**Hand-over after the visit to the survey firm**

The firm maps quarries, farmland and road schemes, often from clearings with no runway. They need a fixed-wing mapping drone that takes off and lands vertically, then flies its strips on the wing and photographs straight down. We would build 500 a year.

What they ask for:

- Payload up to 1 kg. Their present camera weighs 600 g. Its body is 67 x 120 x 45 mm, and a 60 mm lens stands 18 mm out of one 67 x 120 face. A 1/4-20 tripod thread sits in the middle of one 120 x 45 face. It has to come out easily for cleaning.
- 1.35 hours in the air at an average draw of 220 W. Their chargers are for 22.2 V packs.
- Survey speed of about 18 m/s, and launch and landing in winds up to 10 m/s.
- Take-off mass of 7 kg.
- Wingspan no more than 2.4 m. Packed for the car, no piece longer than 1.5 m.
- One person rigs it in ten minutes, with no more than small hand tools.
- It lives outdoors, from -10 to 40 °C, and lands on grass and gravel.
- It should take 2 g in gusts and turns. After a nose-first bump of 8 g, battery and camera must still be where they were.

Crews do damage these aircraft, so wings, tail and motors must be replaceable in the field.

On price, we stay in the running if the complete aircraft without the camera costs us no more than 3,000 euros to make, tooling spread over three years included. They compare offers line by line, so please treat that as firm.

How it is laid out, what it is made of and who makes the parts is up to you.

The designer's answer:

**Energy, and how to leave the ground**

220 W for 1.35 h is 297 Wh. If I use only 80 % of a pack, that means 371 Wh, or 16.7 Ah at 22.2 V. A 16 Ah pack already weighs 1.95 kg, over a quarter of the 7 kg allowed. I take that one and leave room for a 22 Ah pack.

A tail-sitter needs the fewest motors, but it lands with its wing upright. With 0.59 m² of wing in a 10 m/s wind, the side force is 0.5 x 1.225 x 100 x 0.59 x 1.2 = 43 N, well over half the weight of a 7 kg aircraft. Tilting rotors save a motor, but they put a pivot and an actuator under each one, and a propeller sized for over 20 N in hover is poor at the 8 N of cruise. I choose four fixed lift rotors and one cruise propeller. The lift motors are dead weight on the wing, but nothing tilts.

The rotors are 381 mm across, on two booms 426 mm either side of the centre, at x 292 and -510. The nose propeller's disc reaches 185 mm out and the front rotors come in to 235 mm, so 50 mm remains. The rear discs pass about 9 mm behind the wing's trailing edge.

I size hover for 8.6 kg, my estimate with the full payload and all leads. The balance point should fall near x -94, so the front pair carries 52 %, or 21.9 N a rotor. Over a 0.114 m² disc that takes 194 W ideally and about 300 W at 65 % efficiency. At some 5,500 rpm this is 0.52 N m. The 4114 motors give 0.55 rated and 0.9 peak, so full lift is about 38 N each, 1.8 times the weight. They drive directly, on their own ball bearings.

In cruise, with a lift-to-drag ratio of 10, the propeller pulls 8.4 N. At 18 m/s and 70 % efficiency that is 217 W, or 0.35 N m at 6,000 rpm, from a motor rated at 1.0.

The shaft is only 85 mm above the belly and the blades reach 185 mm, so a rigid propeller would strike the ground. The blades fold back 54° on pins 25 mm from the shaft. Left to stop anywhere without an airstream, the lower blade can hang open until the ground folds it, and pointing straight down it still reaches 25 + 160 cos 54° - 85 = 34 mm below the belly. With its brake released the motor turns easily, so the ground pushes the blade aside unless it points straight down. Landing on such a blade can crack it, and it may fly off at the next start. Rather than add long legs, I have the controller stop the blades level, 85 mm above the belly, and hold them there until touchdown. The windings don't tell it where the blades stand, so a sensor glued behind the firewall reads a magnet on the shaft's end, 2 mm away. Whenever the propeller or its motor has been off, the crew sets the blades level by hand and stores that position.

**A wing that comes apart**

A one-piece wing of 2,160 mm would break the 1.5 m packing limit. Each half slides on two carbon joiners, 9.9 mm outside and 5.9 inside, which run through the fuselage into 12 x 10 spars. At 2 g the lift outside one joint is 76 N, acting 446 mm out: 34 N m. The front joiner, nearer the centre of lift, takes about 70 %. With 83 mm³ of section modulus that is 285 MPa, before the wing's own weight relieves it. I ask for tube good for 600 MPa.

The joiners are clamped in moulded ribs on the fuselage, and a sprung catch on each wing clicks into the rib. The electrical plug closes in the same movement. Its socket floats 0.9 mm each way, so the joiners do the aligning and the contacts do not.

The booms are 18 x 16 carbon tube in forked saddles on the spars. At full lift each end bends its boom with 38 N x 0.335 m = 12.7 N m. The weakest section is where the plug's opening removes part of the top wall. About 112 mm³ is left there, so 113 MPa before the opening's corners raise it; a cut boom must be loaded to prove it before release. Two bolts release a boom with its motors.

**Foam skin, hard points**

A carbon sandwich would be lighter, but 500 sets of hand-laid wings do not fit the 3,000 euro limit. I use steam-moulded foam for shells, wings, tail and hatches. The mould forms the spar grooves, cable channels and bays at no extra work. The foam weighs 150 g a litre, so I core it behind a 4 mm skin in the wings and the two upper hatches and 6 mm in the shells. Most moulded walls get draft, and hinge holes that cross the mould's pull are drilled afterwards.

Loads enter through harder pieces. Root ribs, tail fitting, saddles and elevator roots are injection-moulded glass-filled nylon. Latch cases and the nose ring are ASA, which stands sunlight. Apart from the polycarbonate battery tray, frames inside the fuselage are laser-cut plywood, since they need no tool and cost little. The motor mounts are milled aluminium tubs: each holds a controller, opens its cooling fins to the air and needs an accurate 18.1 mm bore for the boom. The two brackets are bent aluminium sheet.

The camera lies at x -122, close to the balance point, so going from 600 g to 1 kg shifts the balance by only about 1 mm. It lifts out through a 130 mm wide throat, between the joiners. The battery sits in the nose between a bulkhead and a bolted stop.

**Controls and current**

An aileron at the 22 m/s of a tight turn and full throw needs about 0.07 N m. The 17 g servos are rated at 0.12 and stall at 0.34. Each aileron has a rod between two 12.5 mm arms. The tail servos stay in the fuselage on the hinge lines and turn their surfaces directly, so the tail lifts off without pushrods or plugs.

Two 40 A controllers per wing and one of 80 A for cruise set three 80 A branches. Their ratings add up to 240 A, which the pack gives and the main connector (180 A, 300 A peak) takes for seconds. Autopilot and servo supplies leave the board ahead of the fuses, so a shorted branch leaves the controls alive. Heavy leads run taped to the camera bay's walls, under the wing covers and inside the booms. The two hoses from the airspeed tube stay in the right wing.

**Building and mending it**

The nose frame is built on the bench with tray, bulkhead and power board, then closed between the shells with firewall and shelves. Tail fitting and ribs follow, then the wings, with their booms already bolted in, and then the tail. Autopilot, battery, hatches and propellers come last. In the field, wings click on. The tail drops over a post, clicks into a latch and takes three screws. Root connectors unscrew from the ribs' faces. The lift motors' leads have no plugs of their own, so a lift motor is changed together with its boom. The cruise motor comes out forward once its four screws are out, since its three leads part at plugs behind the firewall. Each plug is 6.6 mm thick and passes the 16 x 9 lead slot beside two 4 mm leads. The shaft sensor stays on the firewall, and a spare motor brings its own magnet.

**Check against the brief**

- Payload 1 kg: to be tested. Hover takes 0.52 N m of the 0.55 rated, a margin of 5 % that rests on my assumed rotor efficiency, and the motors must also stay cool enough at 40 °C.
- Camera: met. Its 60 mm lens stands in a 66 mm hole, and once a knurled screw is out by hand, the 120 mm body lifts through the 130 mm throat under the top hatch.
- 22.2 V: met, with six cells of 3.7 V.
- Span: met, 2.16 m of the 2.4 allowed. Longest packed piece: met, the fuselage with spinner at 1.33 m of 1.5.
- Take-off mass 7 kg: missed. I estimate 8.2 kg with the 600 g camera and 8.6 kg with 1 kg. The foam's density is the main cause. A lighter grade is the first change to make, and the balance must then be set again.
- 220 W: missed. The propeller's drive takes about 80 N / 10 x 18 m/s / 0.6 = 240 W, and more with full payload. Camera, autopilot and radios add some 12 W, which makes 252. Of the 220 W, the other 208 carry only 69 N, so the mass must come down to 7 kg, and the draw must then be measured.
- 1.35 h: missed. 284 Wh less 44 Wh for two minutes of hover leaves 240 Wh, or 0.95 h at 252 W. The full time needs lighter foam and the 22 Ah pack. That pack adds 0.7 kg, so reaching 7 kg with full payload means shedding 2.3 kg. All the foam, some 14 litres, weighs only about 2.1 kg, so I must ask the firm whether mass or time comes first.
- 18 m/s: to be tested. Level flight needs a lift coefficient of 0.72 at 8.6 kg, which leaves room before the stall; a 2 g turn would need 1.44, so the autopilot speeds up to 22 m/s for it, which brings that down to 0.96.
- 10 m/s wind, life outdoors at -10 to 40 °C, grass and gravel, ten-minute rigging: to be tested. Small hand tools: met, since the tail's three screws take 2 and 1.5 mm hex keys and the wings need none.
- 2 g: to be tested. The joiners see 285 MPa of the 600 I ask for, which has yet to go into the tube's order and be confirmed by its supplier; the glued foam around the spars is the doubt.
- 8 g bump: to be tested. The camera bracket reaches about 130 MPa and the battery stop 138 across its spare holes, both below the sheet's yield of 193, but the tray and the glued frames that carry them are unproven. The 22 Ah pack would bring the stop to about 188, so it needs thicker sheet with that pack.
- Field replacement: met for wings and tail, for the lift motors as a complete boom, and for the cruise motor, whose three leads part at plugs behind the firewall.
- 3,000 euros: not costed, so not shown. Moulded foam, tool-free plywood and bent sheet, and bought tubes, motors and servos serve it. Every part, the assembly work and the tooling, spread over 1,500 aircraft, must be priced first.

**Too heavy to order moulds**

The model that follows still has the dense foam and the 16 Ah pack. Foam, pack, costing and the firm's answer hold up the order for moulds. Before the first flight, the propeller's level stop must be tried on the ground, in wind.

design.py (build123d, millimetres) builds the pieces and their assembly, and ends with product, the parts list, where each made piece names the folder of its shop programs. Part 1 of 4:

FILE: design.py
"""Electric 4+1 quadplane for mapping. Sizes are in the aircraft's frame, nose to +x and left wing to +y; HEADING parks it on the floor."""

import math
from bisect import bisect
from functools import cache
from itertools import accumulate

from build123d import *


YEARLY = 500
HEADING = Rot(0, 0, -90)
DRAFT = 1  # degrees, on moulded walls
SLOPE = math.tan(math.radians(DRAFT))
SEAM = 0.4  # gap round hatches
PLY = 3

# Fuselage: x, half width, belly, widest line, back, fullness below and above
FUSELAGE = [
    (-999, 30, 76, 95, 113, 4, 4),
    (-968, 31, 71, 95, 114, 4, 4),
    (-900, 29, 73, 95, 116, 3.5, 4.5),
    (-835, 28, 74, 95, 117, 3.4, 4.5),
    (-760, 38, 61, 94, 124, 4, 3.8),
    (-650, 52, 38, 91, 134, 4.2, 3.7),
    (-520, 66, 14, 87, 144, 4.3, 3.7),
    (-400, 77, 2, 85, 151, 4.3, 3.7),
    (-300, 83, 1, 85, 155, 4.3, 3.7),
    (-150, 89, 1, 85, 157, 4.3, 3.7),
    (0, 91, 1, 85, 155, 4.3, 3.7),
    (80, 89, 1, 85, 152, 4.1, 3.5),
    (150, 82, 3, 85, 146, 3.5, 3),
    (210, 67, 14, 85, 137, 2.7, 2.6),
    (245, 50, 33, 85, 127, 2.2, 2.2),
    (266, 33, 52, 85, 118, 2, 2),
]
NOSE_X, THRUST_Z = FUSELAGE[-1][0], FUSELAGE[-1][3]
RIDGE = math.tan(math.radians(2.2))  # each shell falls away from the centre seam
# Bays: x, half width, floor, ceiling, lower and upper corner, lean of an end wall
NOSE_BAY_Y, CAMERA_BAY_Y = 68, 75
MAIN_BAY = [(217, 44, 34, 108, 10, 10, 1), (207, 49, 31, 108, 9, 8, 1), (206, 50, 31, 128, 9, 4, 1), (150, NOSE_BAY_Y, 20, 134, 7, 4, 0), (80, NOSE_BAY_Y, 14, 136, 13, 10, 0),
            (-54, NOSE_BAY_Y, 14, 136, 13, 10, 0), (-60, CAMERA_BAY_Y, 14, 132, 16, 10, 0), (-310, CAMERA_BAY_Y, 14, 127, 16, 10, -1)]
CHUTE_BAY = [(-322, 70, 21, 82, 12, 4, 1), (-484, 59, 21, 82, 15, 4, -1)]
RADIO_BAY = [(-322, 62, 92, 125, 3, 8, 1), (-500, 50, 92, 120, 3, 7, 0)]
TAIL_BAY = [(-496, 53, 22, 121, 14, 16, 1), (-625, 42, 44, 121.4, 12, 26, 0), (-660, 39, 51, 121, 11, 10, 0), (-760, 27, 70, 113, 8, 7, 0), (-835, 17, 83, 106, 5, 5, 0), (-940, 17, 80, 100, 5, 2, 0),
            (-956, 24, 76, 100, 9, 2, 0), (-977, 24, 76, 100, 9, 2, 0), (-994, 24, 84, 100, 2, 2, -1)]
SHELL_WALL = 6  # left where the bays are cored out to the skin, since the foam weighs 150 g a litre
SHELL_CORES = [(-50, 100, 0, 27), (120, 160, 0, 27), (66, 140, 52, 100), (-26, 50, 63, 88), (153, 203, 0, 104),  # x and z from, to
               (-170, -72, 0, 17.5), (-170, -57, 27, 94), (-240, -190, 0, 94), (-307, -260, 0, 94), (-264, -236, 24, 92), (-481, -325, 25, 85),
               (-690, -499, 0, 88), (-795, -686, 0, 85), (-690, -632, 104, 140), (-790, -712, 101, 140)]
PEGS = [(110, 9), (-250, 7.5), (-316, 45), (-490, 55), (-700, 123), (240, 46)]  # keys between the shells
PEG_D, PEG_H = 6, 4
STIFFENER = ((-340, 67, 107), (-880, 16, 88))  # carbon rod in each side of the tail cone
STIFFENER_D = 4

# Hatches: side views and half plans
NOSE_SEAM_Z = 115
NOSE_HATCH = [(207, NOSE_SEAM_Z), (247, 165), (6, 165), (8, 132), (34, NOSE_SEAM_Z)]
TOP_HATCH = [(-77, 0), (-79, 56), (-90, 69), (-300, 69), (-500, 47), (-588, 38), (-606, 24), (-613, 0)]
TOP_LEDGE = [(-60, 136), (-60, 175), (-630, 175), (-630, 122), (-560, 122), (-330, 130)]
TOP_THROAT = [(-86, 0), (-88, 56), (-97, 65), (-300, 65), (-500, 41), (-588, 31), (-611, 16), (-612, 0)]
CHUTE_COVER = [(-335, 0), (-336, 38), (-344, 46), (-461, 46), (-469, 38), (-470, 0)]  # the bay is empty, the parachute being an option
CHUTE_LEDGE = [(-320, 17), (-490, 17), (-490, -15), (-320, -15)]
CHUTE_THROAT = [(-341, 0), (-342, 40), (-463, 40), (-468, 20), (-469, 0)]
FINGER_X, FINGER_D = -431, 22
TONGUE = (32, 24)  # plywood
TONGUES = [(198, 104.3), (-606, 118), (-465, 21.5)]  # x of the middle and z of the underside
LATCH = (28, 14, 7.5)
LATCH_WALL, LATCH_FLOOR, LATCH_THROW, LATCH_AXIS = 1.5, 1, 4, -4.5
BOLT_LENGTH, SPRING_D, SPRING_WIRE = 10, 4, 0.5
SPRING_FITTED = LATCH[0] - 2 * LATCH_WALL - BOLT_LENGTH
BOLT_NOSE, BOLT_RAMP, KEEPER_RAMP, TOE_RAMP = (8, 3.5), (2.1, 3), (2.3, 3.3), (0.8, 1.1)  # width and height; run and rise
BOLT_TIP, MOUTH_TOP = LATCH_THROW - 0.3, BOLT_NOSE[1] + 0.3 - LATCH[2]
KEEPER_GAP, KEEPER_LENGTH, KEEPER_HEIGHT, KEEPER_MOUTH = 1, 7, 9.5, 12
NOSE_LATCH, TOP_LATCH, CHUTE_LATCH, TAIL_LATCH = (7.5, 154.5), (-78, 156), (-336, 3), (-840, 126.5)  # x of the bolt's mouth, z of the face
ANTENNA_X, ANTENNA_D, ANTENNA_TOP = -33, 12, 334
PANEL = (-34, 58, 55, 96)  # dark panel in the right side: x and z from, to
PANEL_Y = 86.5
SKID_X, SKID_TOP, SKID_T = -80, 47, 0.7
SKID_SCREWS, SKID_SCREW_Z = [(92, 87.8), (26, 90.4), (-46, 90.4)], 41  # x, and y of the head
SPACER_D, SPACERS = 6, (17, 20, 20)  # tapped; they stand on the nose walls and take those screws
SWITCH_AT = (-180, 81, 62)  # arming switch, sunk in the left side under the wing
BELLY_PAD, BELLY_PAD_AT, BELLY_PAD_LEAN = (70, 18, 2), (-280, 35, 2.9), 5.5

# Frames inside the fuselage
FIREWALL_X, FIREWALL_T, FIREWALL = 222, 4, (76, 70)
MOTOR_BORE = 57
NOSE_WALL = (-52, 148, 28.5, 105)
BULKHEAD_X, BULKHEAD_TABS, BULKHEAD_TAB, BULKHEAD_NOTCH = -20, (49, 96), 8, (45, 56, 90)  # x of its back; z of its tabs; y and z of the ways for leads
TRAY_Z, TRAY_T, TRAY_X = 34, 3, (BULKHEAD_X + PLY, 196)
TRAY_TABS, TRAY_TAB = (4, 60, 122), 20
BATTERY, BATTERY_PAD = (180, 74, 65), (20, 70, 2)
BATTERY_X = TRAY_X[0] + BATTERY_PAD[2] + BATTERY[0] / 2
STRAPS, STRAP_W, STRAP_T = (33, 123), 20, 1.5
BATTERY_STOP, STOP_HOLES = (28, 40, 12), [(x, y) for x in (-23, -8) for y in (12, -12)]  # foot, width, height; the second pair of holes is for a 22 Ah pack
STOP_PAD = (9, BATTERY_STOP[1], 2)
STOP_X = BATTERY_X + BATTERY[0] / 2 + STOP_PAD[2]
BOARD, BOARD_CORNER, BOARD_T, BOARD_Z, STANDOFF = (72, 124), 3, 1.6, 65, 8  # it stands behind the bulkhead, its x upward
BOARD_HOLES = [(x, y) for x in (-24, 31) for y in (57, -57)]
MAIN_PLUG, MAIN_POLES, MAIN_PIN, MAIN_BACK, MAIN_DEPTH, MAIN_X, MAIN_Z = (34, 17), 16, 10, 24, 14, 84, 75  # QS10-S
BRANCH_PLUG, BRANCH_POLES, BRANCH_PIN, BRANCH_BACK, BRANCH_DEPTH = (21, 11), 11, 4.5, 12, 8  # XT90
BATTERY_PADS, BATTERY_HOLE = [(MAIN_Z - BOARD_Z + u * MAIN_POLES / 2, 55) for u in (-1, 1)], 5.6  # plus, minus
BRANCHES = {"left": (28, 33, 90), "right": (28, -33, -90), "cruise": (3, -53, 0)}  # x, y, and the way from plus to minus
BRANCH_PADS = {name: [(x + u * BRANCH_POLES / 2 * round(math.cos(math.radians(turn))), y + u * BRANCH_POLES / 2 * round(math.sin(math.radians(turn)))) for u in (-1, 1)]
               for name, (x, y, turn) in BRANCHES.items()}
BOARD_PLUGS = {"autopilot": (-31, 11), "servos": (-31, -2), "camera": (-31, -13)}
CAMERA_X, CAMERA_PLATE, CAMERA_PLATE_Z, LENS_HOLE = -122, (124, 140), 20, 66
CAMERA, LENS_D = (67, 120, 45), 60
CAMERA_PAD, BRACKET_T = 3, 1.5
PILOT_SHELF, PILOT_SHELF_X, PILOT_SHELF_Z = (100, 156), -250, 104
PILOT, DAMPER = (82, 50, 16), 4
GPS_SHELF, GPS_SHELF_Z = [(-360, 0), (-361, 64), (-564, 49), (-565, 0)], 93
RADIO_SHELF, RADIO_SHELF_Z = (40, 140), 128

# Wing: y, leading edge, trailing edge, thickness
WING_Z, CREST_X, HALF_SPAN = 98, -100, 1080
STUB_Y, JOINT_Y, ROOT_Y = 93, 103, 105.5
WING = [(100, -9, -310, 40), (584, -12, -310, 36), (588, -20, -310, 36), (660, -20, -308, 33), (730, -21, -303, 30), (805, -23, -295, 27),
        (880, -29, -285, 24), (940, -37, -278, 22), (1000, -50, -273, 20), (1086, -74, -270, 17)]
WING_TIP = [(-19, 790), (-28, 835), (-43, 895), (-65, 957), (-94, 1011), (-138, 1055), (-180, 1074), (-225, HALF_SPAN), (-280, HALF_SPAN)]
TRAILING_T = 3
INCIDENCE = 0.035  # rise of the chord line, and of the mould's parting, toward the nose
CHIN = 0.5  # the flat underside begins so many thicknesses behind the leading edge
SPAR_Z, SPAR_D = 108, 12
PINCH_X, PINCH_OFFSET = (-52, -189), 9  # the clamp screws in the root ribs, and how far each stands behind its joiner
SPARS = [(x + PINCH_OFFSET, length) for x, length in zip(PINCH_X, (700, 480))]  # x and length
JOINER_D, JOINER_WALL, JOINER_LENGTH = 9.9, 2, 530
COVER_T, WING_SKIN, HATCH_SKIN = 3, 4, 4  # wings and hatches are cored, since the foam weighs 150 g a litre
WING_COVER = [(-33, ROOT_Y), (-33, 808), (-74, 956), (-100, 976), (-131, 976), (-222, 956), (-222, 514), (-262, 514), (-262, ROOT_Y)]
INNER_CELLS = [(125, 212), (218, 308), (314, 404), (448, 508)]
WING_CELLS = [(front, rear, *span) for front, rear in ((-54, -169), (-191, -257)) for span in INNER_CELLS] + [  # cored between the ribs: x and y from, to
    (-54, -169, 514, 564), (-191, -217, 514, 586), (-54, -122, 570, 642), (-192, -217, 592, 642), (-54, -217, 648, 680), (-54, -92, 686, 714), (-140, -217, 686, 714),
    (-54, -217, 720, 806), (-60, -217, 812, 880), (-80, -217, 886, 950)]
CHANNEL_X, CHANNEL_W, CHANNEL_TOP, SERVO_LEAD_X = -116, 20, 112, -148.5
SERVO_SOCKET, SERVO_PLUG, SERVO_SOCKET_Y, LEAD_TOP = (10, 4, 18), (8, 2.6, 14), 568, 108
RIB_WALL, RIB_VENT_X = 2, -27
PINCH_Z, PINCH_SLIT, PINCH_JAW, PINCH_NUT_Z = 125.5, 1.5, 101, 103.4  # seat of those screws; the clamp's slit, its jaw's underside and its nut's seat
PLUG_X, PLUG_Z, PLUG, PLUG_SCREWS, ROOT_POLES = -140, 115, (28, 11), 40, 19
SHROUD_WALL, SHROUD_DEPTH, PLUG_GAP, PLUG_BACK, FLANGE_T, FLOAT = 1.2, 6, 0.5, 8, 2, 0.9  # blind-mate connectors; each socket floats sideways on two bushes
FLOAT_BUSH, FLOAT_BUSH_H = (3.2, 6.6), FLANGE_T + 0.8
SOCKET_Y = JOINT_Y - 4  # front of the root socket's flange
PLUG_Y = SOCKET_Y + SHROUD_DEPTH + PLUG_GAP
CATCH_X, CATCH_W, CATCH_SCREWS, CATCH_SCREW_Z, CATCH_Y, CATCH_BACK = -95, 20, 10, 130, 107, 13
PITOT_Y, PITOT_Z, PITOT_D, PITOT_X = 962, 107, 7, (-110, -8)
SENSOR_Y, SENSOR_LID = 700, (33, 35)

# Aileron, in its own frame: the hinge line is y
AILERON_AT, AILERON_SWEEP, AILERON_SPAN = (-237, 525, 104), 1.8, 352
AILERON_THROW, ELEVATOR_THROW, RUDDER_THROW = 20, 20, 25
HINGE_GAP, END_GAP, AILERON_BEVEL = 1.5, 2, 17
AILERON_HINGES = (30, 160, 295)
HINGE_D, HINGE_LEG = 3, 14
HORN_Y, HORN_BASE, HORN_POST = 106, 2, 4.6
HORN_SCREWS = [(-12, -5.5), (-12, 5.5), (-22, 0)]
BACKPLATE_Z, BACKPLATE_T = 6.5, 1.5
ROD_D, ROD_RUN, ROD_BEND, ROD_LEG = 1.5, 72, 3, 9.5
COLLAR_D, COLLAR_W, COLLAR_SCREW = 6, 3, 2

# 17 g servo: the origin lies on the output's axis, under the ears
SERVO, SERVO_BELOW, SERVO_AXIS = (28.5, 13, 27), 19, 6.5
SERVO_MID = SERVO_AXIS - SERVO[0] / 2
SERVO_EARS, SERVO_HOLES, SERVO_EAR_T, SERVO_BOSS = 40, 35, 2, 11
EAR_HOLES = [SERVO_MID + side * SERVO_HOLES / 2 for side in (1, -1)]
ARM_Z, ARM_T, ARM_R, ARM_INNER = 13, 3, 12.5, 8
SERVO_COVER, SERVO_COVER_T = (52, 44), 1
FRAME_SCREWS = [(x, y) for x in (-20.5, 20.5) for y in (-16, 14)]
FRAME_TOP = 1.5

# Booms and lift rotors
BOOM_Y, BOOM_Z, BOOM_D = 426, 85, 18
FRONT_X, REAR_X = 292, -510
SADDLE_LENGTH, SADDLE_WALL, SADDLE_WIDTH, SADDLE_CHEEK = 20, 3, 26, 7
BUSH_D, BUSH_LENGTH = 4, 17.4
BOOM_PLUG, BOOM_PLUG_SCREWS, BOOM_POLES, BOOM_SOCKET_BACK = (26, 10), 38, 17, 13
SOCKET_PLATE, SOCKET_PLATE_X, SOCKET_PLATE_Z = (84, 24, 4), -121, 104
BOOM_KEY = 8  # the left boom's plug lies so far ahead of the plate's middle and the right one's behind it, so that neither fits the other wing
BOOM_SOCKET_Z = SOCKET_PLATE_Z - FLANGE_T
MOUNT = [(-90, 11, 5), (-56, 11, 12), (-30, 21, 20), (31, 21, 12), (46, 11, 8)]  # half plan about the motor's axis, with corner radii
MOUNT_POCKET = [(-42, 9, 5), (-24, 18, 6), (24, 18, 6), (40, 5, 5)]
MOUNT_LOW, TUB_LOW, MOUNT_HIGH, MOUNT_FLOOR, MOUNT_CHAMFER = -11, -6, 11.5, 1.5, 2.5
NECK_X, WIRE_BORE_Z = (-78, -44), 2
DECK_T, DECK_X, GROMMET_X, GROMMET = 2, -46, -31, (14, 10, 18, 1.5)  # the grommet's hole, bore, flange and lip
AIR_SLOT, INLET_X, OUTLET_X = (18, 9), 32, -35  # one in the deck, and one in the tub's floor beyond the controller
DECK_SCREWS = [(x, side * y) for x, y in ((-36, 15), (35, 14)) for side in (1, -1)]
DECK_TAP, DECK_DRILL = 7, 9.5
BOOM_END, BOOM_BORE, BOOM_BOLTS, WIRE_BORE = -48, 18.1, (-70, -56), 12
LIFT_MOTOR_D, LIFT_MOTOR_H, LIFT_BOLTS, PROP_BOLTS = 46, 32, 25, 12
LIFT_HUB = 4.5
LIFT_BLADE = [(8, 16, 4.4, 0), (22, 15, 4.2, 5), (40, 27, 3.6, 18), (60, 40, 3.2, 20), (90, 38, 2.8, 14), (130, 30, 2.2, 10), (165, 21, 1.6, 8), (184, 15, 1.2, 7), (190.5, 8, 1, 7)]  # radius, chord, thickness, angle
LIFT_ESC, LIFT_ESC_X, LIFT_SINK, SINK_WINDOW = (50, 26, 7), 2, (36, 20, 4), (38, 23, 4.5)  # its fins reach through the tub's floor

# Cruise drive
CRUISE_MOTOR_D, CRUISE_BOLTS, CRUISE_SHAFT = 50, 30, 6
CRUISE_MOTOR_X, SPINNER_X, SPINNER_TIP = FIREWALL_X + FIREWALL_T, 284, 332
SPINNER_D, SPINNER_BASE, SPINNER_WAIST = 43, 13.8, 37
SPINNER_BAND, SPINNER_ARC, SPINNER_TAP, SPINNER_DRILL = 6, 160, 13, 17
YOKE_W, YOKE_T, YOKE_SEAT, BLADE_PIVOT = 12, 10, 4, 25
CRUISE_BLADE = [(31, 7.4, 5, 80), (42, 15, 4.6, 50), (65, 25, 3.8, 30), (100, 25, 3, 19), (140, 20, 2.2, 14), (172, 15, 1.5, 11), (185, 8, 1, 10)]
CRUISE_ANGLE = 0  # level, where the controller parks the blades
BLADE_LUG, BLADE_HEEL, BLADE_PIN, BLADE_FOLD = (6, 8), 6.5, 3, 54  # the lug's width and height; each blade folds back until it lies on the nose ring
RING_LENGTH, RING_FRONT_D = 13, 57

# Tail: station along the span, leading edge, trailing edge, thickness
TAIL_Z, SEAT_Z, PAD_TOP, PAD_Y_TAIL, PAD_NOSE = 105, 96.5, 117.5, 34, -841.5
TAILPLANE = [(0, -821, -1008, 16.5), (100, -822, -1012, 16.5), (160, -823, -1014, 16), (230, -827, -1010, 14), (298, -850, -998, 9)]
TAILPLANE_TIP = [(-820, 190), (-833, 240), (-862, 277), (-900, 291), (-950, 293), (-1005, 290)]
TAIL_SPAR_X, TAIL_SPAR_D, TAIL_SPAR_LENGTH = -878, 6, 480
ELEVATOR_X, ELEVATOR_Y, ELEVATOR_ROOT_W = -968, (41, 229), 6
ELEVATOR_HINGES, ELEVATOR_PINS = (80, 195), (-9, -19)
YOKE_BAR, YOKE_CRANK, YOKE_PAD, ROOT_TOP = 5, 11, 10, 6.4
FIN_Z, FOOT_Z = 128, (118, 127.5)
FIN = [(FIN_Z, -847, -1036, 16), (290, -856, -1038, 13), (350, -872, -1036, 10), (394, -905, -1034, 6)]
FIN_TIP = [(-850, 250), (-860, 295), (-877, 338), (-903, 367), (-940, 384), (-1000, 389), (-1040, 385)]
RUDDER_X, RUDDER_TOP, RUDDER_HINGES, RUDDER_PINS = -985, 312, (165, 285), (-8, -21)
FIN_PEG_X, FIN_PEG_D, FIN_PEG = -905, 8, (84, 200)
POST_X, POST, POST_TOP, CROSS_SCREW_Z, CROSS_SCREW_Y = -928, (10, 4), 125.5, 122, 8.5
INSERT_D, INSERT_LENGTH = 4, 5.7  # M3 heat-set insert
FITTING_T, HEAD_X, HEAD_Z, TAIL_SEAT_Y = 2, -808, 118, 30
ELEVATOR_SERVO_Y, RUDDER_SERVO_Z = 1, 105
PILOT_HOLE, TAPPING_HOLE = 1.7, 2.4  # for 2.2 tapping screws


# ---------------------------------------------------------------- forms

def box(x0, x1, y0, y1):
    return [(x0, y0), (x1, y0), (x1, y1), (x0, y1)]


def centred(length, width, x=0, y=0):
    return box(x - length / 2, x + length / 2, y - width / 2, y + width / 2)


def both_sides(half):
    """A whole plan from its left half."""
    return half + [(x, -y) for x, y in half[::-1] if y]


def inset(points, d):
    """The polygon with each side moved inward by d."""
    pairs = list(zip(points, points[1:] + points[:1]))
    hand = math.copysign(1, sum(a[0] * b[1] - b[0] * a[1] for a, b in pairs))
    inward = [Vector(a[1] - b[1], b[0] - a[0]).normalized() * hand for a, b in pairs]
    moves = [(m + n) * (d / (1 + m.dot(n))) for m, n in zip(inward[-1:] + inward, inward)]
    return [(u + move.X, v + move.Y) for (u, v), move in zip(points, moves)]


def rim(points, r=0, curve=0):
    """A closed wire with corners of radius r, or with a spline through its first points."""
    if curve:
        rest = points[curve - 1:] + points[:1]
        return Wire([Edge.make_spline([Vector(p) for p in points[:curve]]), *(Edge.make_line(a, b) for a, b in zip(rest, rest[1:]))])
    wire = Wire.make_polygon(points)
    return Face(wire).fillet_2d(r, wire.vertices()).outer_wire() if r else wire


def drafted(points, heights, widest, draft=DRAFT, r=0, plane=Plane.XY):
    """A prism through the given heights whose walls lean in from the height `widest`; a negative draft leans them out."""
    slope = math.tan(math.radians(draft))
    return Solid.make_loft([plane.offset(h) * rim(inset(points, slope * abs(h - widest)), r) for h in heights], ruled=True)


def across(points, ys, widest=0, draft=DRAFT, r=0):
    """The same along y, from a side view."""
    return drafted(points, [-y for y in ys], -widest, draft, r, Plane.XZ)


def blank(points, level, draft=DRAFT, curve=0, reach=45):
    """A plan that is drawn up and down, with draft, from the parting z = level(x)."""
    slope = math.tan(math.radians(draft))
    return Solid.make_loft([rim([(x, y, level(x) + h) for x, y in inset(points, slope * abs(h))], curve=curve) for h in (-reach, 0, reach)], ruled=True)


def pin(d, start, end, draft=0):
    """A round pin that narrows by its draft toward the end."""
    way = Vector(end) - Vector(start)
    plane = Plane(start, z_dir=way)
    return Solid.make_cone(d / 2, d / 2 - way.length * math.tan(math.radians(draft)), way.length, plane) if draft else Solid.make_cylinder(d / 2, way.length, plane)


def groove(d, depth, length, plane):
    """A round-bottomed groove along the plane's normal that opens toward its -y."""
    flare = d / 2 + depth * 2 * SLOPE
    sides = [(-d / 2, 0), (-flare, -depth), (flare, -depth), (d / 2, 0)]
    edges = [Edge.make_three_point_arc((d / 2, 0), (0, d / 2), (-d / 2, 0)), *(Edge.make_line(a, b) for a, b in zip(sides, sides[1:]))]
    return Solid.extrude(plane * Face(Wire(edges)), plane.z_dir * length)


def spanwise(x, y, z):
    """A plane whose normal runs out along the left wing and whose y points up."""
    return Plane((x, y, z), x_dir=(-1, 0, 0), z_dir=(0, 1, 0))


def evenly(rows, count):
    """Rows at even steps, on curves that pass through the given ones and never overshoot them."""
    steps = [math.hypot(b[0] - a[0], 2 * max(abs(v - u) for u, v in zip(a[1:], b[1:]))) for a, b in zip(rows, rows[1:])]
    rates = [[(v - u) / h for u, v in zip(a, b)] for a, b, h in zip(rows, rows[1:], steps)]
    slopes = [rates[0], *([2 * p * q / (p + q) if p * q > 0 else 0 for p, q in zip(a, b)] for a, b in zip(rates, rates[1:])), rates[-1]]
    starts = [0, *accumulate(steps)]
    for i in range(count):
        s = i * starts[-1] / (count - 1)
        k = min(bisect(starts, s), len(steps)) - 1
        t, h = (s - starts[k]) / steps[k], steps[k]
        yield [(1 + 2 * t) * (1 - t) ** 2 * a + t * (1 - t) ** 2 * h * p + t * t * (3 - 2 * t) * b + t * t * (t - 1) * h * q for a, b, p, q in zip(rows[k], rows[k + 1], slopes[k], slopes[k + 1])]


def flank(x, half, low, mid, high, n_low, n_high, side):
    """One side of a fuselage section, from the belly's seam to the back's."""
    fine = []
    for k in range(-300, 301):
        power, reach = (n_low, low - mid) if k < 0 else (n_high, high - mid)
        out, up = (round(abs(f(k * math.pi / 600)), 12) ** (2 / power) for f in (math.cos, math.sin))
        fine.append(Vector(x, side * half * out, mid + (reach - math.copysign(RIDGE * half * out, reach)) * up))
    run = [0, *accumulate((b - a).length for a, b in zip(fine, fine[1:]))]
    spots = [(bisect(run, s := run[-1] * k / 20) - 1, s) for k in range(1, 20)]
    points = [fine[0], *(fine[i] + (fine[i + 1] - fine[i]) * ((s - run[i]) / (run[i + 1] - run[i])) for i, s in spots), fine[-1]]
    ways = [Vector(0, way * side, RIDGE).normalized() * (run[-1] / 20) for way in (1, -1)]
    return Edge.make_spline(points, ways, parameters=list(range(21)), scale=False)


@cache
def fuselage(half=False, grow=0):
    """The fuselage's skin, whole or its left half, grown by a thickness."""
    wires = []
    for x, w, low, mid, high, n_low, n_high in evenly(FUSELAGE, 44):
        swell = grow * (1 + max(x - 170, 0) / 300)
        row = (x, w + swell, low - swell, mid, high + swell, n_low, n_high)
        left = flank(*row, 1)
        wires.append(Wire([left, Edge.make_line(left @ 1, left @ 0) if half else flank(*row, -1)]))
    return Solid.make_loft(wires)


def bay(rows):
    """The left half of a bay with cut corners, drafted toward the seam."""
    wires = []
    for x, w, low, high, c_low, c_high, lean in rows:
        corners = [(-1, low - SLOPE), (w - c_low, low + (w - c_low) * SLOPE), (w, low + c_low + 1), (w, high - c_high - 1), (w - c_high, high - (w - c_high) * SLOPE), (-1, high + SLOPE)]
        wires.append(Wire.make_polygon([(x - lean * y * SLOPE, y, z) for y, z in corners]))
    return Solid.make_loft(wires, ruled=True)


def opening(plan, side, gap=0, up=1):
    """A hatch's room: its plan, wider toward the outside, bounded by its side view."""
    inner, outer = (110, 170) if up > 0 else (30, -10)
    return (drafted(inset(both_sides(plan), gap + 0.9), (inner, outer), inner, -2) & across(side, (-110, 0, 110))).solid()


def curve(points, place):
    return Edge.make_spline([place(*p) for p in points], parameters=list(range(len(points))))


def back(crest, end, steps=5):
    """Points of an aerofoil's back, from its crest to the trailing edge."""
    return [(crest[0] + (end[0] - crest[0]) * k / steps, crest[1] + (end[1] - crest[1]) * (k / steps) ** 1.75) for k in range(steps + 1)]


def nose_curve(nose, crest, place):
    """A quarter ellipse from the leading edge to the crest."""
    corner, weight = (nose[0], crest[1]), math.sqrt(0.5)
    return Edge.make_bezier(place(*nose), place(*corner), place(*crest), weights=[1, weight, 1])


def chord_z(x):
    return WING_Z + TRAILING_T / 2 + (x - WING[0][2]) * INCIDENCE


def wing_section(y, leading, trailing, thickness, grow=0):
    """A flat-bottomed aerofoil."""
    def place(x, z):
        return Vector(x, y, z)
    low = WING_Z - grow
    nose, crest, chin = (leading + grow, chord_z(leading)), (CREST_X, WING_Z + thickness + grow), (leading - CHIN * thickness, low)
    tail = [(trailing - grow, chord_z(trailing) + TRAILING_T / 2 + grow), (trailing - grow - 0.1, chord_z(trailing)), (trailing - grow, low), chin]
    return Wire([nose_curve(nose, crest, place), curve(back(crest, tail[0]), place), *(Edge.make_line(place(*a), place(*b)) for a, b in zip(tail, tail[1:])), nose_curve(nose, chin, place)])


def tail_section(station, leading, trailing, thickness):
    """A symmetric aerofoil about z = 0."""
    def place(x, z):
        return Vector(x, station, z)
    edges = []
    for up in (1, -1):
        crest, end = (leading + 0.3 * (trailing - leading), up * thickness / 2), (trailing, up * TRAILING_T / 2)
        edges += [nose_curve((leading, 0), crest, place), curve(back(crest, end), place), Edge.make_line(place(*end), place(trailing - 0.1, 0))]
    return Wire(edges)


def root_slab(levels, grow=0):
    """The wing's root section through (y, growth) levels."""
    return Solid.make_loft([wing_section(y, *WING[0][1:], grow + more) for y, more in levels], ruled=True)


def control_nose(bevel, span):
    """All that lies behind a hinge line along y, between two bevels."""
    rise = 40
    run = rise * math.tan(math.radians(bevel))
    return across([(-0.2, 0), (-run, rise), (-120, rise), (-120, -rise), (-run, -rise)], span, draft=0)


def blade(rows):
    """A propeller blade along x whose leading edge lies toward +y and +z."""
    wires, turns = [], [k * math.pi / 6 for k in range(7)]
    for radius, chord, thickness, angle in evenly(rows, 18):
        def place(u, v):
            return Vector(radius, u, v).rotate(Axis.X, angle)
        wires.append(Wire([curve([(chord / 2 * math.cos(t), up * thickness / 2 * math.sin(t) * (1 + 0.3 * math.cos(t))) for t in turns], place) for up in (1, -1)]))
    return Solid.make_loft(wires)


def aileron_frame(side=1):
    x, y, z = AILERON_AT
    return Pos(x, side * y, z) * Rot(0, 0, side * AILERON_SWEEP)


def latch_frame(at, facing, up=1):
    """A latch's place: its bolt points along `facing`."""
    return Location(Plane((at[0], 0, at[1]), x_dir=(facing, 0, 0), z_dir=(0, 0, up)))


LATCHES = [latch_frame(NOSE_LATCH, -1), latch_frame(TOP_LATCH, 1), latch_frame(CHUTE_LATCH, 1, -1), latch_frame(TAIL_LATCH, -1)]
FIN_FRAME = Rot(90, 0, 0)  # the fin and rudder are moulded lying flat
SERVO_Z = WING_Z + SERVO_COVER_T + SERVO[1] / 2 - AILERON_AT[2]  # the aileron servo's axis over the hinge line
SERVO_Y = HORN_Y - ARM_Z - ARM_T / 2
FRAME_AT = (ROD_RUN - SERVO_MID, SERVO_Y, WING_Z + SERVO_COVER_T - AILERON_AT[2])



@cache
def shell_skin():
    """The left half of the fuselage with its wing stub; the ends lean for draft."""
    tail = FUSELAGE[0][0]
    ends = across(box(tail + 0.1, NOSE_X - 0.01, -50, 200), (-1, 110), draft=0.6)
    stub = root_slab([(58, 7), (80, 2.5), (STUB_Y, 0)])
    return ((fuselage(half=True) & ends).solid() + stub).solid()


def stiffener_plane():
    start, end = map(Vector, STIFFENER)
    way = (end - start).normalized()
    return Plane(start, x_dir=Vector(0, 1, 0).cross(way), z_dir=way), (end - start).length


def slot(x0, x1, z0, z1, depth):
    """A slot in a shell for a plate's edge."""
    return across(box(x0, x1, z0, z1), (-1, depth), depth, -0.6)


@cache
def shell_rooms():
    """What the core of a shell's mould forms."""
    plane, length = stiffener_plane()
    rooms = [bay(rows) for rows in (MAIN_BAY, CHUTE_BAY, RADIO_BAY, TAIL_BAY)]
    rooms += [across(NOSE_HATCH, (-1, 110)), opening(TOP_HATCH, TOP_LEDGE), opening(CHUTE_COVER, CHUTE_LEDGE, up=-1),
              drafted(both_sides(TOP_THROAT), (112, 150), 112, 0), drafted(both_sides(CHUTE_THROAT), (10, 30), 10, 0),
              across(box(-330, -300, 100, 120), (-1, 36)),  # cable way through the bulkhead
              pin(MOTOR_BORE, (210, 0, THRUST_Z), (NOSE_X + 2, 0, THRUST_Z)),
              pin(LENS_HOLE, (CAMERA_X, 0, -5), (CAMERA_X, 0, 18)),
              pin(ANTENNA_D + 0.4, (ANTENNA_X, 0, 130), (ANTENNA_X, 0, 165)),
              slot(FIREWALL_X, FIREWALL_X + FIREWALL_T, THRUST_Z - FIREWALL[1] / 2, THRUST_Z + FIREWALL[1] / 2, FIREWALL[0] / 2),
              groove(STIFFENER_D + 0.1, 14, length + 2, plane.offset(-1))]
    for (length, width), x, z in ((CAMERA_PLATE, CAMERA_X, CAMERA_PLATE_Z), (PILOT_SHELF, PILOT_SHELF_X, PILOT_SHELF_Z), (RADIO_SHELF, ANTENNA_X, RADIO_SHELF_Z)):
        rooms.append(slot(x - length / 2, x + length / 2, z, z + PLY, width / 2))
    rooms.append((drafted(both_sides(GPS_SHELF), (80, 110), 80, 0) & slot(-600, -340, GPS_SHELF_Z, GPS_SHELF_Z + PLY, 70)).solid())
    rooms += [(across(box(*core), (-1, 95), -1) & fuselage(grow=-SHELL_WALL)).solid() for core in SHELL_CORES]
    for frame in LATCHES[:3]:
        rooms.append(frame * across(box(KEEPER_GAP - 3, KEEPER_GAP + KEEPER_LENGTH, -KEEPER_HEIGHT, 10), (-12, 0, 12), draft=0.6))
    return rooms


def tail_seat():
    """The step on which the tail fitting lies."""
    head, seat = HEAD_Z - FITTING_T, SEAT_Z - FITTING_T
    return across([(HEAD_X + 0.5, head), (HEAD_X + 0.5, 140), (-1010, 140), (-1010, seat), (PAD_NOSE + 2.7, seat), (PAD_NOSE + 2.7, head)], (-1, TAIL_SEAT_Y, 40), TAIL_SEAT_Y, -0.6)


def shell_ports(side):
    """What the cavity of a shell's mould forms: holes for joiners, plug and screws, and the right side's panel."""
    ports = [pin(JOINER_D + 0.7, (x, STUB_Y + 2, SPAR_Z), (x, 62, SPAR_Z), 0.5) for x, _ in SPARS]
    ports.append(across(centred(PLUG_SCREWS + 10, PLUG[1] + 5, PLUG_X, PLUG_Z), (70, STUB_Y + 2), STUB_Y, r=3))
    ports += [pin(SPACER_D + 0.65, (x, 95, SKID_SCREW_Z), (x, NOSE_BAY_Y - 2, SKID_SCREW_Z), 0.6) for x, _ in SKID_SCREWS]
    if side < 0:
        ports += [across(box(*PANEL), (PANEL_Y, 96), PANEL_Y, -2, 2), across(inset(box(*PANEL), 5), (62, 90), 90, r=2)]
    else:
        x, y, z = SWITCH_AT
        ports += [pin(15, (x, 95, z), SWITCH_AT, 3), pin(8.4, (x, y + 1, z), (x, CAMERA_BAY_Y - 2, z), 0.6)]
        ports.append(pin(6, (ELEVATOR_X, 36, TAIL_Z + EAR_HOLES[1]), (ELEVATOR_X, 12, TAIL_Z + EAR_HOLES[1]), 0.6))  # lets a driver reach the elevator servo's screw
    return ports


def shell_pegs(side):
    """Pegs on the left shell, and their sockets in the right one."""
    return [pin(PEG_D + 0.2 * (side < 0) + 0.3, (x, side, z), (x, -side * (PEG_H + 0.3 * (side < 0)), z), 8) for x, z in PEGS]


def make_left_shell():
    with BuildPart() as shell:
        add(shell_skin())
        for room in shell_rooms() + [tail_seat()] + shell_ports(1):
            add(room, mode=Mode.SUBTRACT)
        add(shell_pegs(1))
    return shell.part


def make_right_shell():
    with BuildPart() as shell:
        add(shell_skin())
        for room in shell_rooms() + [tail_seat()] + shell_ports(-1) + shell_pegs(-1):
            add(room, mode=Mode.SUBTRACT)
        mirror(about=Plane.XZ, mode=Mode.REPLACE)
    return shell.part


def latch_pocket(frame):
    return frame * drafted(box(-LATCH[0] - 0.1, 6, -LATCH[1] / 2 - 0.1, LATCH[1] / 2 + 0.1), (-LATCH[2] - LATCH_FLOOR, 8), -LATCH[2] - LATCH_FLOOR, -2)


def tongue_pad(index, start, up):
    """The flat on a hatch's inside to which its tongue is glued."""
    x, z = TONGUES[index]
    face = z + PLY * (up > 0)
    return drafted(centred(18, TONGUE[1] + 2, x + start), (face, face + up * 6), face, -3)


def hatch_hollow(plan, low):
    """Cores a hatch from below."""
    return (drafted(both_sides(plan), (low, 160), low, 3, 8) & Pos(0, 0, -HATCH_SKIN) * fuselage()).solid()


@cache
def battery_hatch_plug():
    plug = Pos(0, 0, -SEAM) * across(inset(NOSE_HATCH, SEAM), (-110, 0, 110))
    lip_z = TONGUES[0][1] + PLY
    lip = drafted(both_sides([(204, 46), (150, 65), (40, 65)]), (lip_z, NOSE_SEAM_Z + 4), NOSE_SEAM_Z + 4, 3, 6)
    return (plug + lip - hatch_hollow([(182, 45), (148, 59), (46, 59)], lip_z - 1)).solid()


@cache
def top_hatch_plug():
    hollows = [hatch_hollow(plan, 118) for plan in ([(-113, 62), (-300, 62), (-413, 50)], [(-449, 45), (-585, 31)])]
    return (opening(TOP_HATCH, TOP_LEDGE, SEAM) + tongue_pad(1, 5, 1) - hollows).solid()


@cache
def chute_cover_plug():
    return (opening(CHUTE_COVER, CHUTE_LEDGE, SEAM, -1) + tongue_pad(2, 7, -1)).solid()


def finger_hole():
    return pin(FINGER_D + 1, (FINGER_X, 0, 156), (FINGER_X, 0, 138), 5)


def make_battery_hatch():
    with BuildPart() as hatch:
        add(fuselage())
        add(battery_hatch_plug(), mode=Mode.INTERSECT)
        add(latch_pocket(LATCHES[0]), mode=Mode.SUBTRACT)
    return hatch.part


def make_top_hatch():
    with BuildPart() as hatch:
        add(fuselage())
        add(top_hatch_plug(), mode=Mode.INTERSECT)
        add([latch_pocket(LATCHES[1]), finger_hole()], mode=Mode.SUBTRACT)
    return hatch.part


def make_parachute_cover():
    with BuildPart() as cover:
        add(fuselage())
        add(chute_cover_plug(), mode=Mode.INTERSECT)
        add(latch_pocket(LATCHES[2]), mode=Mode.SUBTRACT)
    return cover.part


@cache
def wing_loft():
    return Solid.make_loft([wing_section(*row) for row in WING], ruled=True)


def plan_of(frame, points):
    return [tuple((frame * Pos(x, y, 0)).position)[:2] for x, y in points]


@cache
def wing_skin():
    """The left wing with its tip trimmed and the aileron's place cut out."""
    plan = WING_TIP + [(-330, HALF_SPAN), (-330, ROOT_Y - 0.1), (10, ROOT_Y - 0.1), (10, 740)]
    cutout = plan_of(aileron_frame(), box(-110, HINGE_GAP - 0.2, -END_GAP / 2, AILERON_SPAN + END_GAP / 2))
    return ((wing_loft() & blank(plan, chord_z, 0.6, len(WING_TIP))).solid() - blank(cutout, chord_z, -DRAFT)).solid()


def servo_window(play):
    return plan_of(aileron_frame() * Pos(FRAME_AT), centred(SERVO_COVER[0] + play, SERVO_COVER[1] + play, 0, -1))


ROOT_POCKETS = 4  # so many of the wing's pockets run out at its root, besides the cover's rebate


@cache
def wing_pockets():
    """What lies open under the wing, those first that run out at its root."""
    low = WING_Z - 2

    def pocket(points, top, r=2):
        return drafted(points, (low, top), top, -DRAFT, r)
    rebate = [(x, y - 2 * (y == ROOT_Y)) for x, y in WING_COVER]
    pockets = [*(groove(SPAR_D + 0.1, SPAR_Z - low, length + 1, spanwise(x, JOINT_Y, SPAR_Z)) for x, length in SPARS),
               pocket(centred(CHANNEL_W, 870, CHANNEL_X, 537), CHANNEL_TOP),
               pocket(box(PLUG_X - 28.5, PLUG_X + 28.5, ROOT_Y - 4, 140), PLUG_Z + 9.5),
               pocket(inset(rebate, -0.2), WING_Z + COVER_T, 0),
               pocket(centred(24, 30, CHANNEL_X, SENSOR_Y), 114),
               pocket(centred(SERVO_SOCKET[0] + 2, 42, SERVO_LEAD_X, 580), LEAD_TOP),
               pocket(centred(SOCKET_PLATE[0] + 0.4, SOCKET_PLATE[1] + 0.4, SOCKET_PLATE_X, BOOM_Y), SOCKET_PLATE_Z + SOCKET_PLATE[2], 1),
               pocket(centred(SOCKET_PLATE[0] - 22, 60, SOCKET_PLATE_X, BOOM_Y), 123)]
    pockets += [(pocket(box(*cell), 140, 6) & Pos(0, 0, -WING_SKIN) * wing_loft()).solid() for cell in WING_CELLS]
    pockets += [pocket(centred(SPAR_D + 2 * SADDLE_WALL + 0.6, SADDLE_WIDTH + 0.6, x, BOOM_Y), SPAR_Z + SPAR_D / 2 + SADDLE_WALL + 0.2, 1) for x, _ in SPARS]
    return pockets + [pocket(servo_window(0.4), WING_Z + SERVO_COVER_T + SERVO[1] + FRAME_TOP, 3)]


def catch_pocket():
    return drafted(box(CATCH_X - CATCH_W / 2 - 1, CATCH_X + CATCH_W / 2 + 1, ROOT_Y - 3, CATCH_Y + CATCH_BACK + 1), (CATCH_SCREW_Z - 4.5, 150), CATCH_SCREW_Z - 4.5, -DRAFT, 1)


@cache
def wing_moulding():
    with BuildPart() as wing:
        add(wing_skin())
        for pocket in wing_pockets() + [catch_pocket()]:
            add(pocket, mode=Mode.SUBTRACT)
    return wing.part


def hinge_holes(frame, stations, way):
    """Mouth, direction and depth of the drilled holes for hinges along a frame's y; way is 1 in the fixed piece."""
    ahead = (frame * Pos(way, 0, 0)).position - frame.position
    start = HINGE_GAP - 0.2 if way > 0 else 0.2
    return [((frame * Pos(way * start, y, 0)).position, ahead, HINGE_D + 0.1, HINGE_LEG + 1 - start) for y in stations]


def drilled(holes):
    return [pin(d, at - way * 3, at + way * depth) for at, way, d, depth in holes]


def wing_holes(side):
    holes = hinge_holes(aileron_frame(side), [side * y for y in AILERON_HINGES], 1)
    return holes + [(Vector(-66, -PITOT_Y, PITOT_Z), Vector(-1, 0, 0), PITOT_D + 0.1, 46)] * (side < 0)


def make_left_wing():
    with BuildPart() as wing:
        add(wing_moulding())
        add(drilled(wing_holes(1)), mode=Mode.SUBTRACT)
    return wing.part


def make_right_wing():
    with BuildPart() as wing:
        add(wing_moulding())
        mirror(about=Plane.XZ, mode=Mode.REPLACE)
        add(drilled(wing_holes(-1)), mode=Mode.SUBTRACT)
    return wing.part


def aileron_z(x):
    """The aileron's parting, from the hinge line down to the trailing edge."""
    return 0.06 * x


def backplate_plan(grow=0):
    return inset([(-8.5, -9), (-8.5, 9), (-16, 9), (-25.5, 3.5), (-25.5, -3.5), (-16, -9)], -grow)


@cache
def aileron_moulding():
    """The left aileron, in its own frame."""
    with BuildPart() as aileron:
        add(aileron_frame().inverse() * wing_loft())
        add(control_nose(AILERON_BEVEL, (-10, AILERON_SPAN + 10)), mode=Mode.INTERSECT)
        add(blank(box(-100, 10, END_GAP / 2, AILERON_SPAN - END_GAP / 2), aileron_z), mode=Mode.INTERSECT)
        with Locations((0, HORN_Y)):
            add(drafted(backplate_plan(0.3), (BACKPLATE_Z, 20), BACKPLATE_Z, -3, 2), mode=Mode.SUBTRACT)
            with Locations(*HORN_SCREWS):
                Cylinder(HORN_POST / 2 + 0.1, 30, mode=Mode.SUBTRACT)
    return aileron.part


def aileron_holes(side):
    return hinge_holes(Location(), [side * y for y in AILERON_HINGES], -1)


def make_left_aileron():
    with BuildPart() as aileron:
        add(aileron_moulding())
        add(drilled(aileron_holes(1)), mode=Mode.SUBTRACT)
    return aileron.part


def make_right_aileron():
    with BuildPart() as aileron:
        add(make_left_aileron())
        mirror(about=Plane.XZ, mode=Mode.REPLACE)
    return aileron.part


def level(x):
    return 0


@cache
def tailplane_loft():
    rows = [(-y, *rest) for y, *rest in TAILPLANE[:0:-1]] + TAILPLANE
    return Solid.make_loft([tail_section(*row) for row in rows], ruled=True)


def tail_pockets():
    """Room under the tailplane's centre for servos and yoke, and its spar's groove."""
    low, seat = SEAT_Z - TAIL_Z - 2, SEAT_Z - TAIL_Z
    return [drafted(box(RUDDER_X - 7.6, ELEVATOR_X + 15.5, -28.6, 26.5), (low, 8.5), seat, 2, 2),
            drafted(centred(YOKE_BAR + 3, 2 * PAD_Y_TAIL + 4, ELEVATOR_X), (low, 4), 4, -2),
            groove(TAIL_SPAR_D + 0.1, 12, TAIL_SPAR_LENGTH + 1, spanwise(TAIL_SPAR_X, -TAIL_SPAR_LENGTH / 2 - 0.5, 0))]


def tail_windows():
    """Ways through the tailplane's centre for the fin's peg, the post, a servo's ear and the rudder's arm."""
    plans = [centred(POST[0] + 0.6, POST[1] + 0.6, POST_X), centred(SERVO[1] + 1, 4, ELEVATOR_X, ELEVATOR_SERVO_Y + SERVO_EAR_T / 2), box(RUDDER_X - 16.5, RUDDER_X + 6.5, -6.4, 6.4)]
    return [pin(FIN_PEG_D + 0.5, (FIN_PEG_X, 0, -10), (FIN_PEG_X, 0, 14), 0.5), *(drafted(plan, (-12, 14), 14, -DRAFT, 1) for plan in plans)]


@cache
def tailplane_moulding():
    """About its chord plane."""
    tip = TAILPLANE_TIP + [(-1030, 290), (-1030, -5), (-800, -5), (-800, 150)]
    trim = blank(tip, level, curve=len(TAILPLANE_TIP))
    inner, outer = ELEVATOR_Y[0] - ELEVATOR_ROOT_W - 0.6, ELEVATOR_Y[1] + END_GAP
    hinge, notch = ELEVATOR_X + HINGE_GAP - 0.2, ELEVATOR_X + 8.5
    cutout = blank([(notch, inner), (notch, ELEVATOR_Y[0] + 1), (hinge, ELEVATOR_Y[0] + 1), (hinge, outer), (-1040, outer), (-1040, inner)], level, -DRAFT, reach=20)
    pad = [(SEAT_Z, PAD_NOSE - 0.4, -1006, PAD_Y_TAIL - 0.6), (TAIL_Z, PAD_NOSE - 0.2, -1009, PAD_Y_TAIL), (PAD_TOP, PAD_NOSE - 0.6, -1006, PAD_Y_TAIL - 2.5)]
    with BuildPart() as tailplane:
        add(tailplane_loft())
        add(trim + trim.mirror(Plane.XZ), mode=Mode.INTERSECT)
        add(Solid.make_loft([Pos(0, 0, z - TAIL_Z) * rim(box(rear, front, -half, half), 4) for z, front, rear, half in pad], ruled=True))
        add(blank(box(PAD_NOSE - 1, -800, -29.5, 29.5), level, -DRAFT, reach=20), mode=Mode.SUBTRACT)
        add(blank(box(TAIL_LATCH[0] - BOLT_TIP - 1.3, -800, -6, 6), level, -DRAFT, reach=20), mode=Mode.SUBTRACT)  # passes the latch's bolt
        for cut in [cutout, cutout.mirror(Plane.XZ), *tail_pockets(), *tail_windows()]:
            add(cut, mode=Mode.SUBTRACT)
    return tailplane.part


def tailplane_holes():
    return hinge_holes(Pos(ELEVATOR_X, 0, 0), [side * y for side in (1, -1) for y in ELEVATOR_HINGES], 1)


def make_tailplane():
    with BuildPart() as tailplane:
        add(tailplane_moulding())
        add(drilled(tailplane_holes()), mode=Mode.SUBTRACT)
    return tailplane.part


@cache
def elevator_moulding():
    """About its hinge line; turned over, it serves the other side."""
    with BuildPart() as elevator:
        add(Pos(-ELEVATOR_X, 0, 0) * tailplane_loft())
        add(control_nose(ELEVATOR_THROW - 4, (0, 260)), mode=Mode.INTERSECT)
        add(blank(box(-100, 10, *ELEVATOR_Y), level, reach=20), mode=Mode.INTERSECT)
    return elevator.part


def elevator_holes():
    return hinge_holes(Location(), ELEVATOR_HINGES, -1) + [(Vector(x, ELEVATOR_Y[0], 0), Vector(0, 1, 0), 2.05, 19) for x in ELEVATOR_PINS]


def make_elevator():
    with BuildPart() as elevator:
        add(elevator_moulding())
        add(drilled(elevator_holes()), mode=Mode.SUBTRACT)
    return elevator.part


@cache
def fin_loft():
    return Solid.make_loft([tail_section(*row) for row in [(FIN_Z - 5, *FIN[0][1:]), *FIN[1:]]], ruled=True)


@cache
def fin_moulding():
    """Lying flat: its height runs along y."""
    hinge, top = RUDDER_X + HINGE_GAP - 0.2, RUDDER_TOP + END_GAP
    plan = FIN_TIP + [(-1050, 385), (-1050, top), (hinge, top), (hinge, FIN_Z), (-830, FIN_Z), (-830, 220)]
    with BuildPart() as fin:
        add(fin_loft())
        add(blank(plan, level, 0.6, len(FIN_TIP), 20), mode=Mode.INTERSECT)
    return fin.part

def fin_holes():
    return hinge_holes(Pos(RUDDER_X, 0, 0), RUDDER_HINGES, 1) + [(Vector(FIN_PEG_X, FIN_Z, 0), Vector(0, 1, 0), FIN_PEG_D + 0.1, FIN_PEG[1] - FIN_Z + 1)]


def make_fin():
    with BuildPart() as fin:
        add(fin_moulding())
        add(drilled(fin_holes()), mode=Mode.SUBTRACT)
    return fin.part


@cache
def rudder_moulding():
    """Lying flat, about its hinge line."""
    heel = [(-27, FOOT_Z[1]), (-41, 136), (-49, 150), (-54, 185)]
    with BuildPart() as rudder:
        add(Pos(-RUDDER_X, 0, 0) * fin_loft())
        add(control_nose(RUDDER_THROW - 4, (100, 340)), mode=Mode.INTERSECT)
        add(blank(heel + [(-60, RUDDER_TOP), (10, RUDDER_TOP), (10, FOOT_Z[1])], level, 0.6, len(heel), 20), mode=Mode.INTERSECT)
    return rudder.part


def rudder_holes():
    return hinge_holes(Location(), RUDDER_HINGES, -1) + [(Vector(x, FOOT_Z[1], 0), Vector(0, 1, 0), 2.6, 13) for x in RUDDER_PINS]


def make_rudder():
    with BuildPart() as rudder:
        add(rudder_moulding())
        add(drilled(rudder_holes()), mode=Mode.SUBTRACT)
    return rudder.part


# ---------------------------------------------------------------- moulded plastics

def rib_hollow():
    """The room behind a fuselage rib's face."""
    wires = []
    _, leading, trailing, thickness = WING[0]
    for y, wall in ((STUB_Y - 1, RIB_WALL - 0.5), (JOINT_Y - RIB_WALL, RIB_WALL - 0.3)):
        def place(x, z):
            return Vector(x, y, z)
        nose, crest, chin = (leading - wall, chord_z(leading)), (CREST_X, WING_Z + thickness - wall), (leading - CHIN * thickness, WING_Z + wall)
        top = back(crest, (trailing + wall / 4, WING_Z + TRAILING_T - wall), 20)[:-1]
        end = [top[-1], (top[-1][0], chin[1]), chin]
        wires.append(Wire([nose_curve(nose, crest, place), curve(top, place), *(Edge.make_line(place(*a), place(*b)) for a, b in zip(end, end[1:])), nose_curve(nose, chin, place)]))
    return Solid.make_loft(wires, ruled=True)


def plug_recess(face, floor):
    """A connector's flange lies here, so that it is screwed in and changed from the rib's face."""
    return across(centred(PLUG_SCREWS + 9 + 2 * FLOAT, PLUG[1] + 2 * FLOAT, PLUG_X, PLUG_Z), (face, floor), floor, -DRAFT, 1.5)


def plug_tub(start, end):
    """The walls round that recess."""
    return across(centred(PLUG_SCREWS + 12.6 + 2 * FLOAT, PLUG[1] + 3.6 + 2 * FLOAT, PLUG_X, PLUG_Z), (start, end), start, r=3)


def plug_openings(floor, way):
    """The window for the connector's body and the holes for its screws, from the recess's floor on."""
    window = across(centred(PLUG[0] + 2 * FLOAT, PLUG[1] + 2 * FLOAT - 0.2, PLUG_X, PLUG_Z), (floor - way, floor + 2 * way), draft=0, r=1)
    return [window, *(pin(PILOT_HOLE, (x, floor - way, PLUG_Z), (x, floor + way * PLUG_BOSS, PLUG_Z)) for x in PLUG_POSTS)]


PLUG_POSTS = [PLUG_X + side * PLUG_SCREWS / 2 for side in (1, -1)]
CATCH_POSTS = [CATCH_X + side * CATCH_SCREWS / 2 for side in (1, -1)]
PINCH_Y = (STUB_Y + JOINT_Y) / 2
SOCKET_SEAT, PLUG_SEAT, PLUG_BOSS = SOCKET_Y - FLANGE_T, PLUG_Y + FLANGE_T, 8


def rib_cores():
    """The counterbores for the clamp screws, and the vent near the nose."""
    return [pin(6.8, (x, PINCH_Y, 160), (x, PINCH_Y, PINCH_Z), 0.6) for x in PINCH_X] + [pin(3.2, (RIB_VENT_X, PINCH_Y, 160), (RIB_VENT_X, PINCH_Y, 121), 0.6)]


def pinch_holes(side=1):
    return [(Vector(x, side * PINCH_Y, PINCH_Z), Vector(0, 0, -1), 3.3, PINCH_Z - PINCH_NUT_Z + 1) for x in PINCH_X]


def pinch_slits():
    """Each frees the lower jaw of a joiner's clamp, and leaves a channel in it for the nut."""
    top, under, floor, nut = SPAR_Z + PINCH_SLIT / 2, SPAR_Z - PINCH_SLIT / 2, PINCH_JAW - 1.2, 2.9
    slit = [(PINCH_OFFSET - 3, top), (-6.2, top), (-6.2, floor), (PINCH_OFFSET - 1, floor), (PINCH_OFFSET - 1, PINCH_JAW), (nut, PINCH_JAW), (nut, PINCH_NUT_Z), (-nut, PINCH_NUT_Z),
            (-nut, PINCH_JAW), (-4.7, PINCH_JAW), (-4.7, under), (PINCH_OFFSET - 3, under)]
    return [across([(x + u, z) for u, z in slit], (STUB_Y - 1, JOINT_Y + 0.5), STUB_Y - 1, 0.55) for x in PINCH_X]


def rib_windows():
    """They lighten a rib's face."""
    return [across(window, (JOINT_Y - RIB_WALL - 1, ROOT_Y + 1), ROOT_Y + 1, r=3) for window in (box(-106, -64, 103, 123), box(-250, -202, 103, 113))]


def joiner_bores():
    return [Solid.make_cone(JOINER_D / 2 + 0.18, JOINER_D / 2 + 0.07, JOINT_Y - STUB_Y + 2, spanwise(x, STUB_Y - 1, SPAR_Z)) for x, _ in SPARS]


def rib_notch():
    """Takes the wing catch's barb."""
    return across(centred(CATCH_W + 1, 10, CATCH_X, WING_Z + WING[0][3]), (STUB_Y - 1, JOINT_Y - RIB_WALL), JOINT_Y, -DRAFT)


@cache
def fuselage_rib():
    """As moulded. Each joiner lies in a slit sleeve, which a screw beside it draws shut."""
    face, top, inside = JOINT_Y - RIB_WALL + 0.5, WING_Z + WING[0][3], root_slab([(STUB_Y - 1, -0.5), (JOINT_Y, -0.5)])
    with BuildPart() as rib:
        add(root_slab([(STUB_Y, 0.5), (JOINT_Y, 0.3)]))
        add(rib_hollow(), mode=Mode.SUBTRACT)
        for x in PINCH_X:  # sleeve, jaw and the screw's post
            post = [(-5.4, PINCH_JAW - 0.4), (5, PINCH_JAW - 0.4), (5, SPAR_Z + 2), (3.2, SPAR_Z + 4), (3.2, PINCH_Z - 3.5), (4.8, PINCH_Z - 1.5), (4.8, top), (-4.8, top), (-4.8, PINCH_Z - 1.5),
                    (-3.2, PINCH_Z - 3.5), (-3.2, SPAR_Z), (-5.4, SPAR_Z)]
            add([pin(JOINER_D + 4.4, (x + PINCH_OFFSET, face, SPAR_Z), (x + PINCH_OFFSET, STUB_Y, SPAR_Z), DRAFT), across([(x + u, z) for u, z in post], (STUB_Y, face), face) & inside])
        add([plug_tub(face, SOCKET_SEAT - 1.8), *(pin(5.4, (x, SOCKET_SEAT, PLUG_Z), (x, SOCKET_SEAT - PLUG_BOSS, PLUG_Z), DRAFT) for x in PLUG_POSTS)])
        add([plug_recess(JOINT_Y + 1, SOCKET_SEAT), *plug_openings(SOCKET_SEAT, -1), rib_notch(), *rib_windows(), *joiner_bores(), *pinch_slits(), *rib_cores()], mode=Mode.SUBTRACT)
    return rib.part


def make_left_fuselage_rib():
    with BuildPart() as rib:
        add(fuselage_rib())
        add([pin(d, mouth, mouth + down * depth) for mouth, down, d, depth in pinch_holes()], mode=Mode.SUBTRACT)
    return rib.part


def make_right_fuselage_rib():
    with BuildPart() as rib:
        add(make_left_fuselage_rib())
        mirror(about=Plane.XZ, mode=Mode.REPLACE)
    return rib.part


def catch_counterbores():
    """The catch's screws go in from the rib's face, so it can be changed."""
    return [pin(4.8, (x, JOINT_Y - 1, CATCH_SCREW_Z), (x, CATCH_Y - 2, CATCH_SCREW_Z), DRAFT) for x in CATCH_POSTS]


def make_left_wing_rib():
    with BuildPart() as rib:
        add(root_slab([(JOINT_Y, 0.3), (ROOT_Y, 0.2)]))
        for x in CATCH_POSTS:
            add(pin(7.6, (x, ROOT_Y - 1, CATCH_SCREW_Z), (x, CATCH_Y, CATCH_SCREW_Z), DRAFT))
            add(pin(TAPPING_HOLE, (x, JOINT_Y - 1, CATCH_SCREW_Z), (x, CATCH_Y, CATCH_SCREW_Z)), mode=Mode.SUBTRACT)
        add([plug_tub(ROOT_Y - 1, PLUG_SEAT + 1.8), *(pin(5.4, (x, PLUG_SEAT, PLUG_Z), (x, PLUG_SEAT + PLUG_BOSS, PLUG_Z), DRAFT) for x in PLUG_POSTS)])
        add([plug_recess(JOINT_Y - 1, PLUG_SEAT), *plug_openings(PLUG_SEAT, 1), *catch_counterbores(), *rib_windows()], mode=Mode.SUBTRACT)
        add([pin(SPAR_D + 0.1, (x, JOINT_Y - 1, SPAR_Z), (x, ROOT_Y + 1, SPAR_Z)) for x, _ in SPARS], mode=Mode.SUBTRACT)
    return rib.part


def make_right_wing_rib():
    with BuildPart() as rib:
        add(make_left_wing_rib())
        mirror(about=Plane.XZ, mode=Mode.REPLACE)
    return rib.part


def catch_moulding():
    """A hairpin in the xy plane: x out along the wing from its foot, y up from its screws. A finger under the upturned tab lifts the barb clear with 6 N."""
    under = WING_Z + WING[0][3] + 0.6 - CATCH_SCREW_Z
    edge, back = JOINT_Y - RIB_WALL - 0.1 - CATCH_Y, CATCH_BACK
    foot = [(back - 2.5, under), (back - 2.5, 2.2), (0, 2.2), (0, -2.2), (5.5, -2.2), (6.5, -0.4), (back, -0.4), (back, under + 1), (back - 1, under + 1.9)]
    nose = [(edge - 1, under + 1.8), (edge - 3.4, under + 2.4), (edge - 9, under + 8), (edge - 10.3, under + 6.7), (edge - 4.3, under + 0.6), (edge - 1, under - 1.5), (edge - 0.15, under - 1.5), (edge, under)]
    side = foot + nose
    with BuildPart() as catch:
        add(drafted(side, (-CATCH_W / 2, 0, CATCH_W / 2), 0, 0.6))
    return catch.part
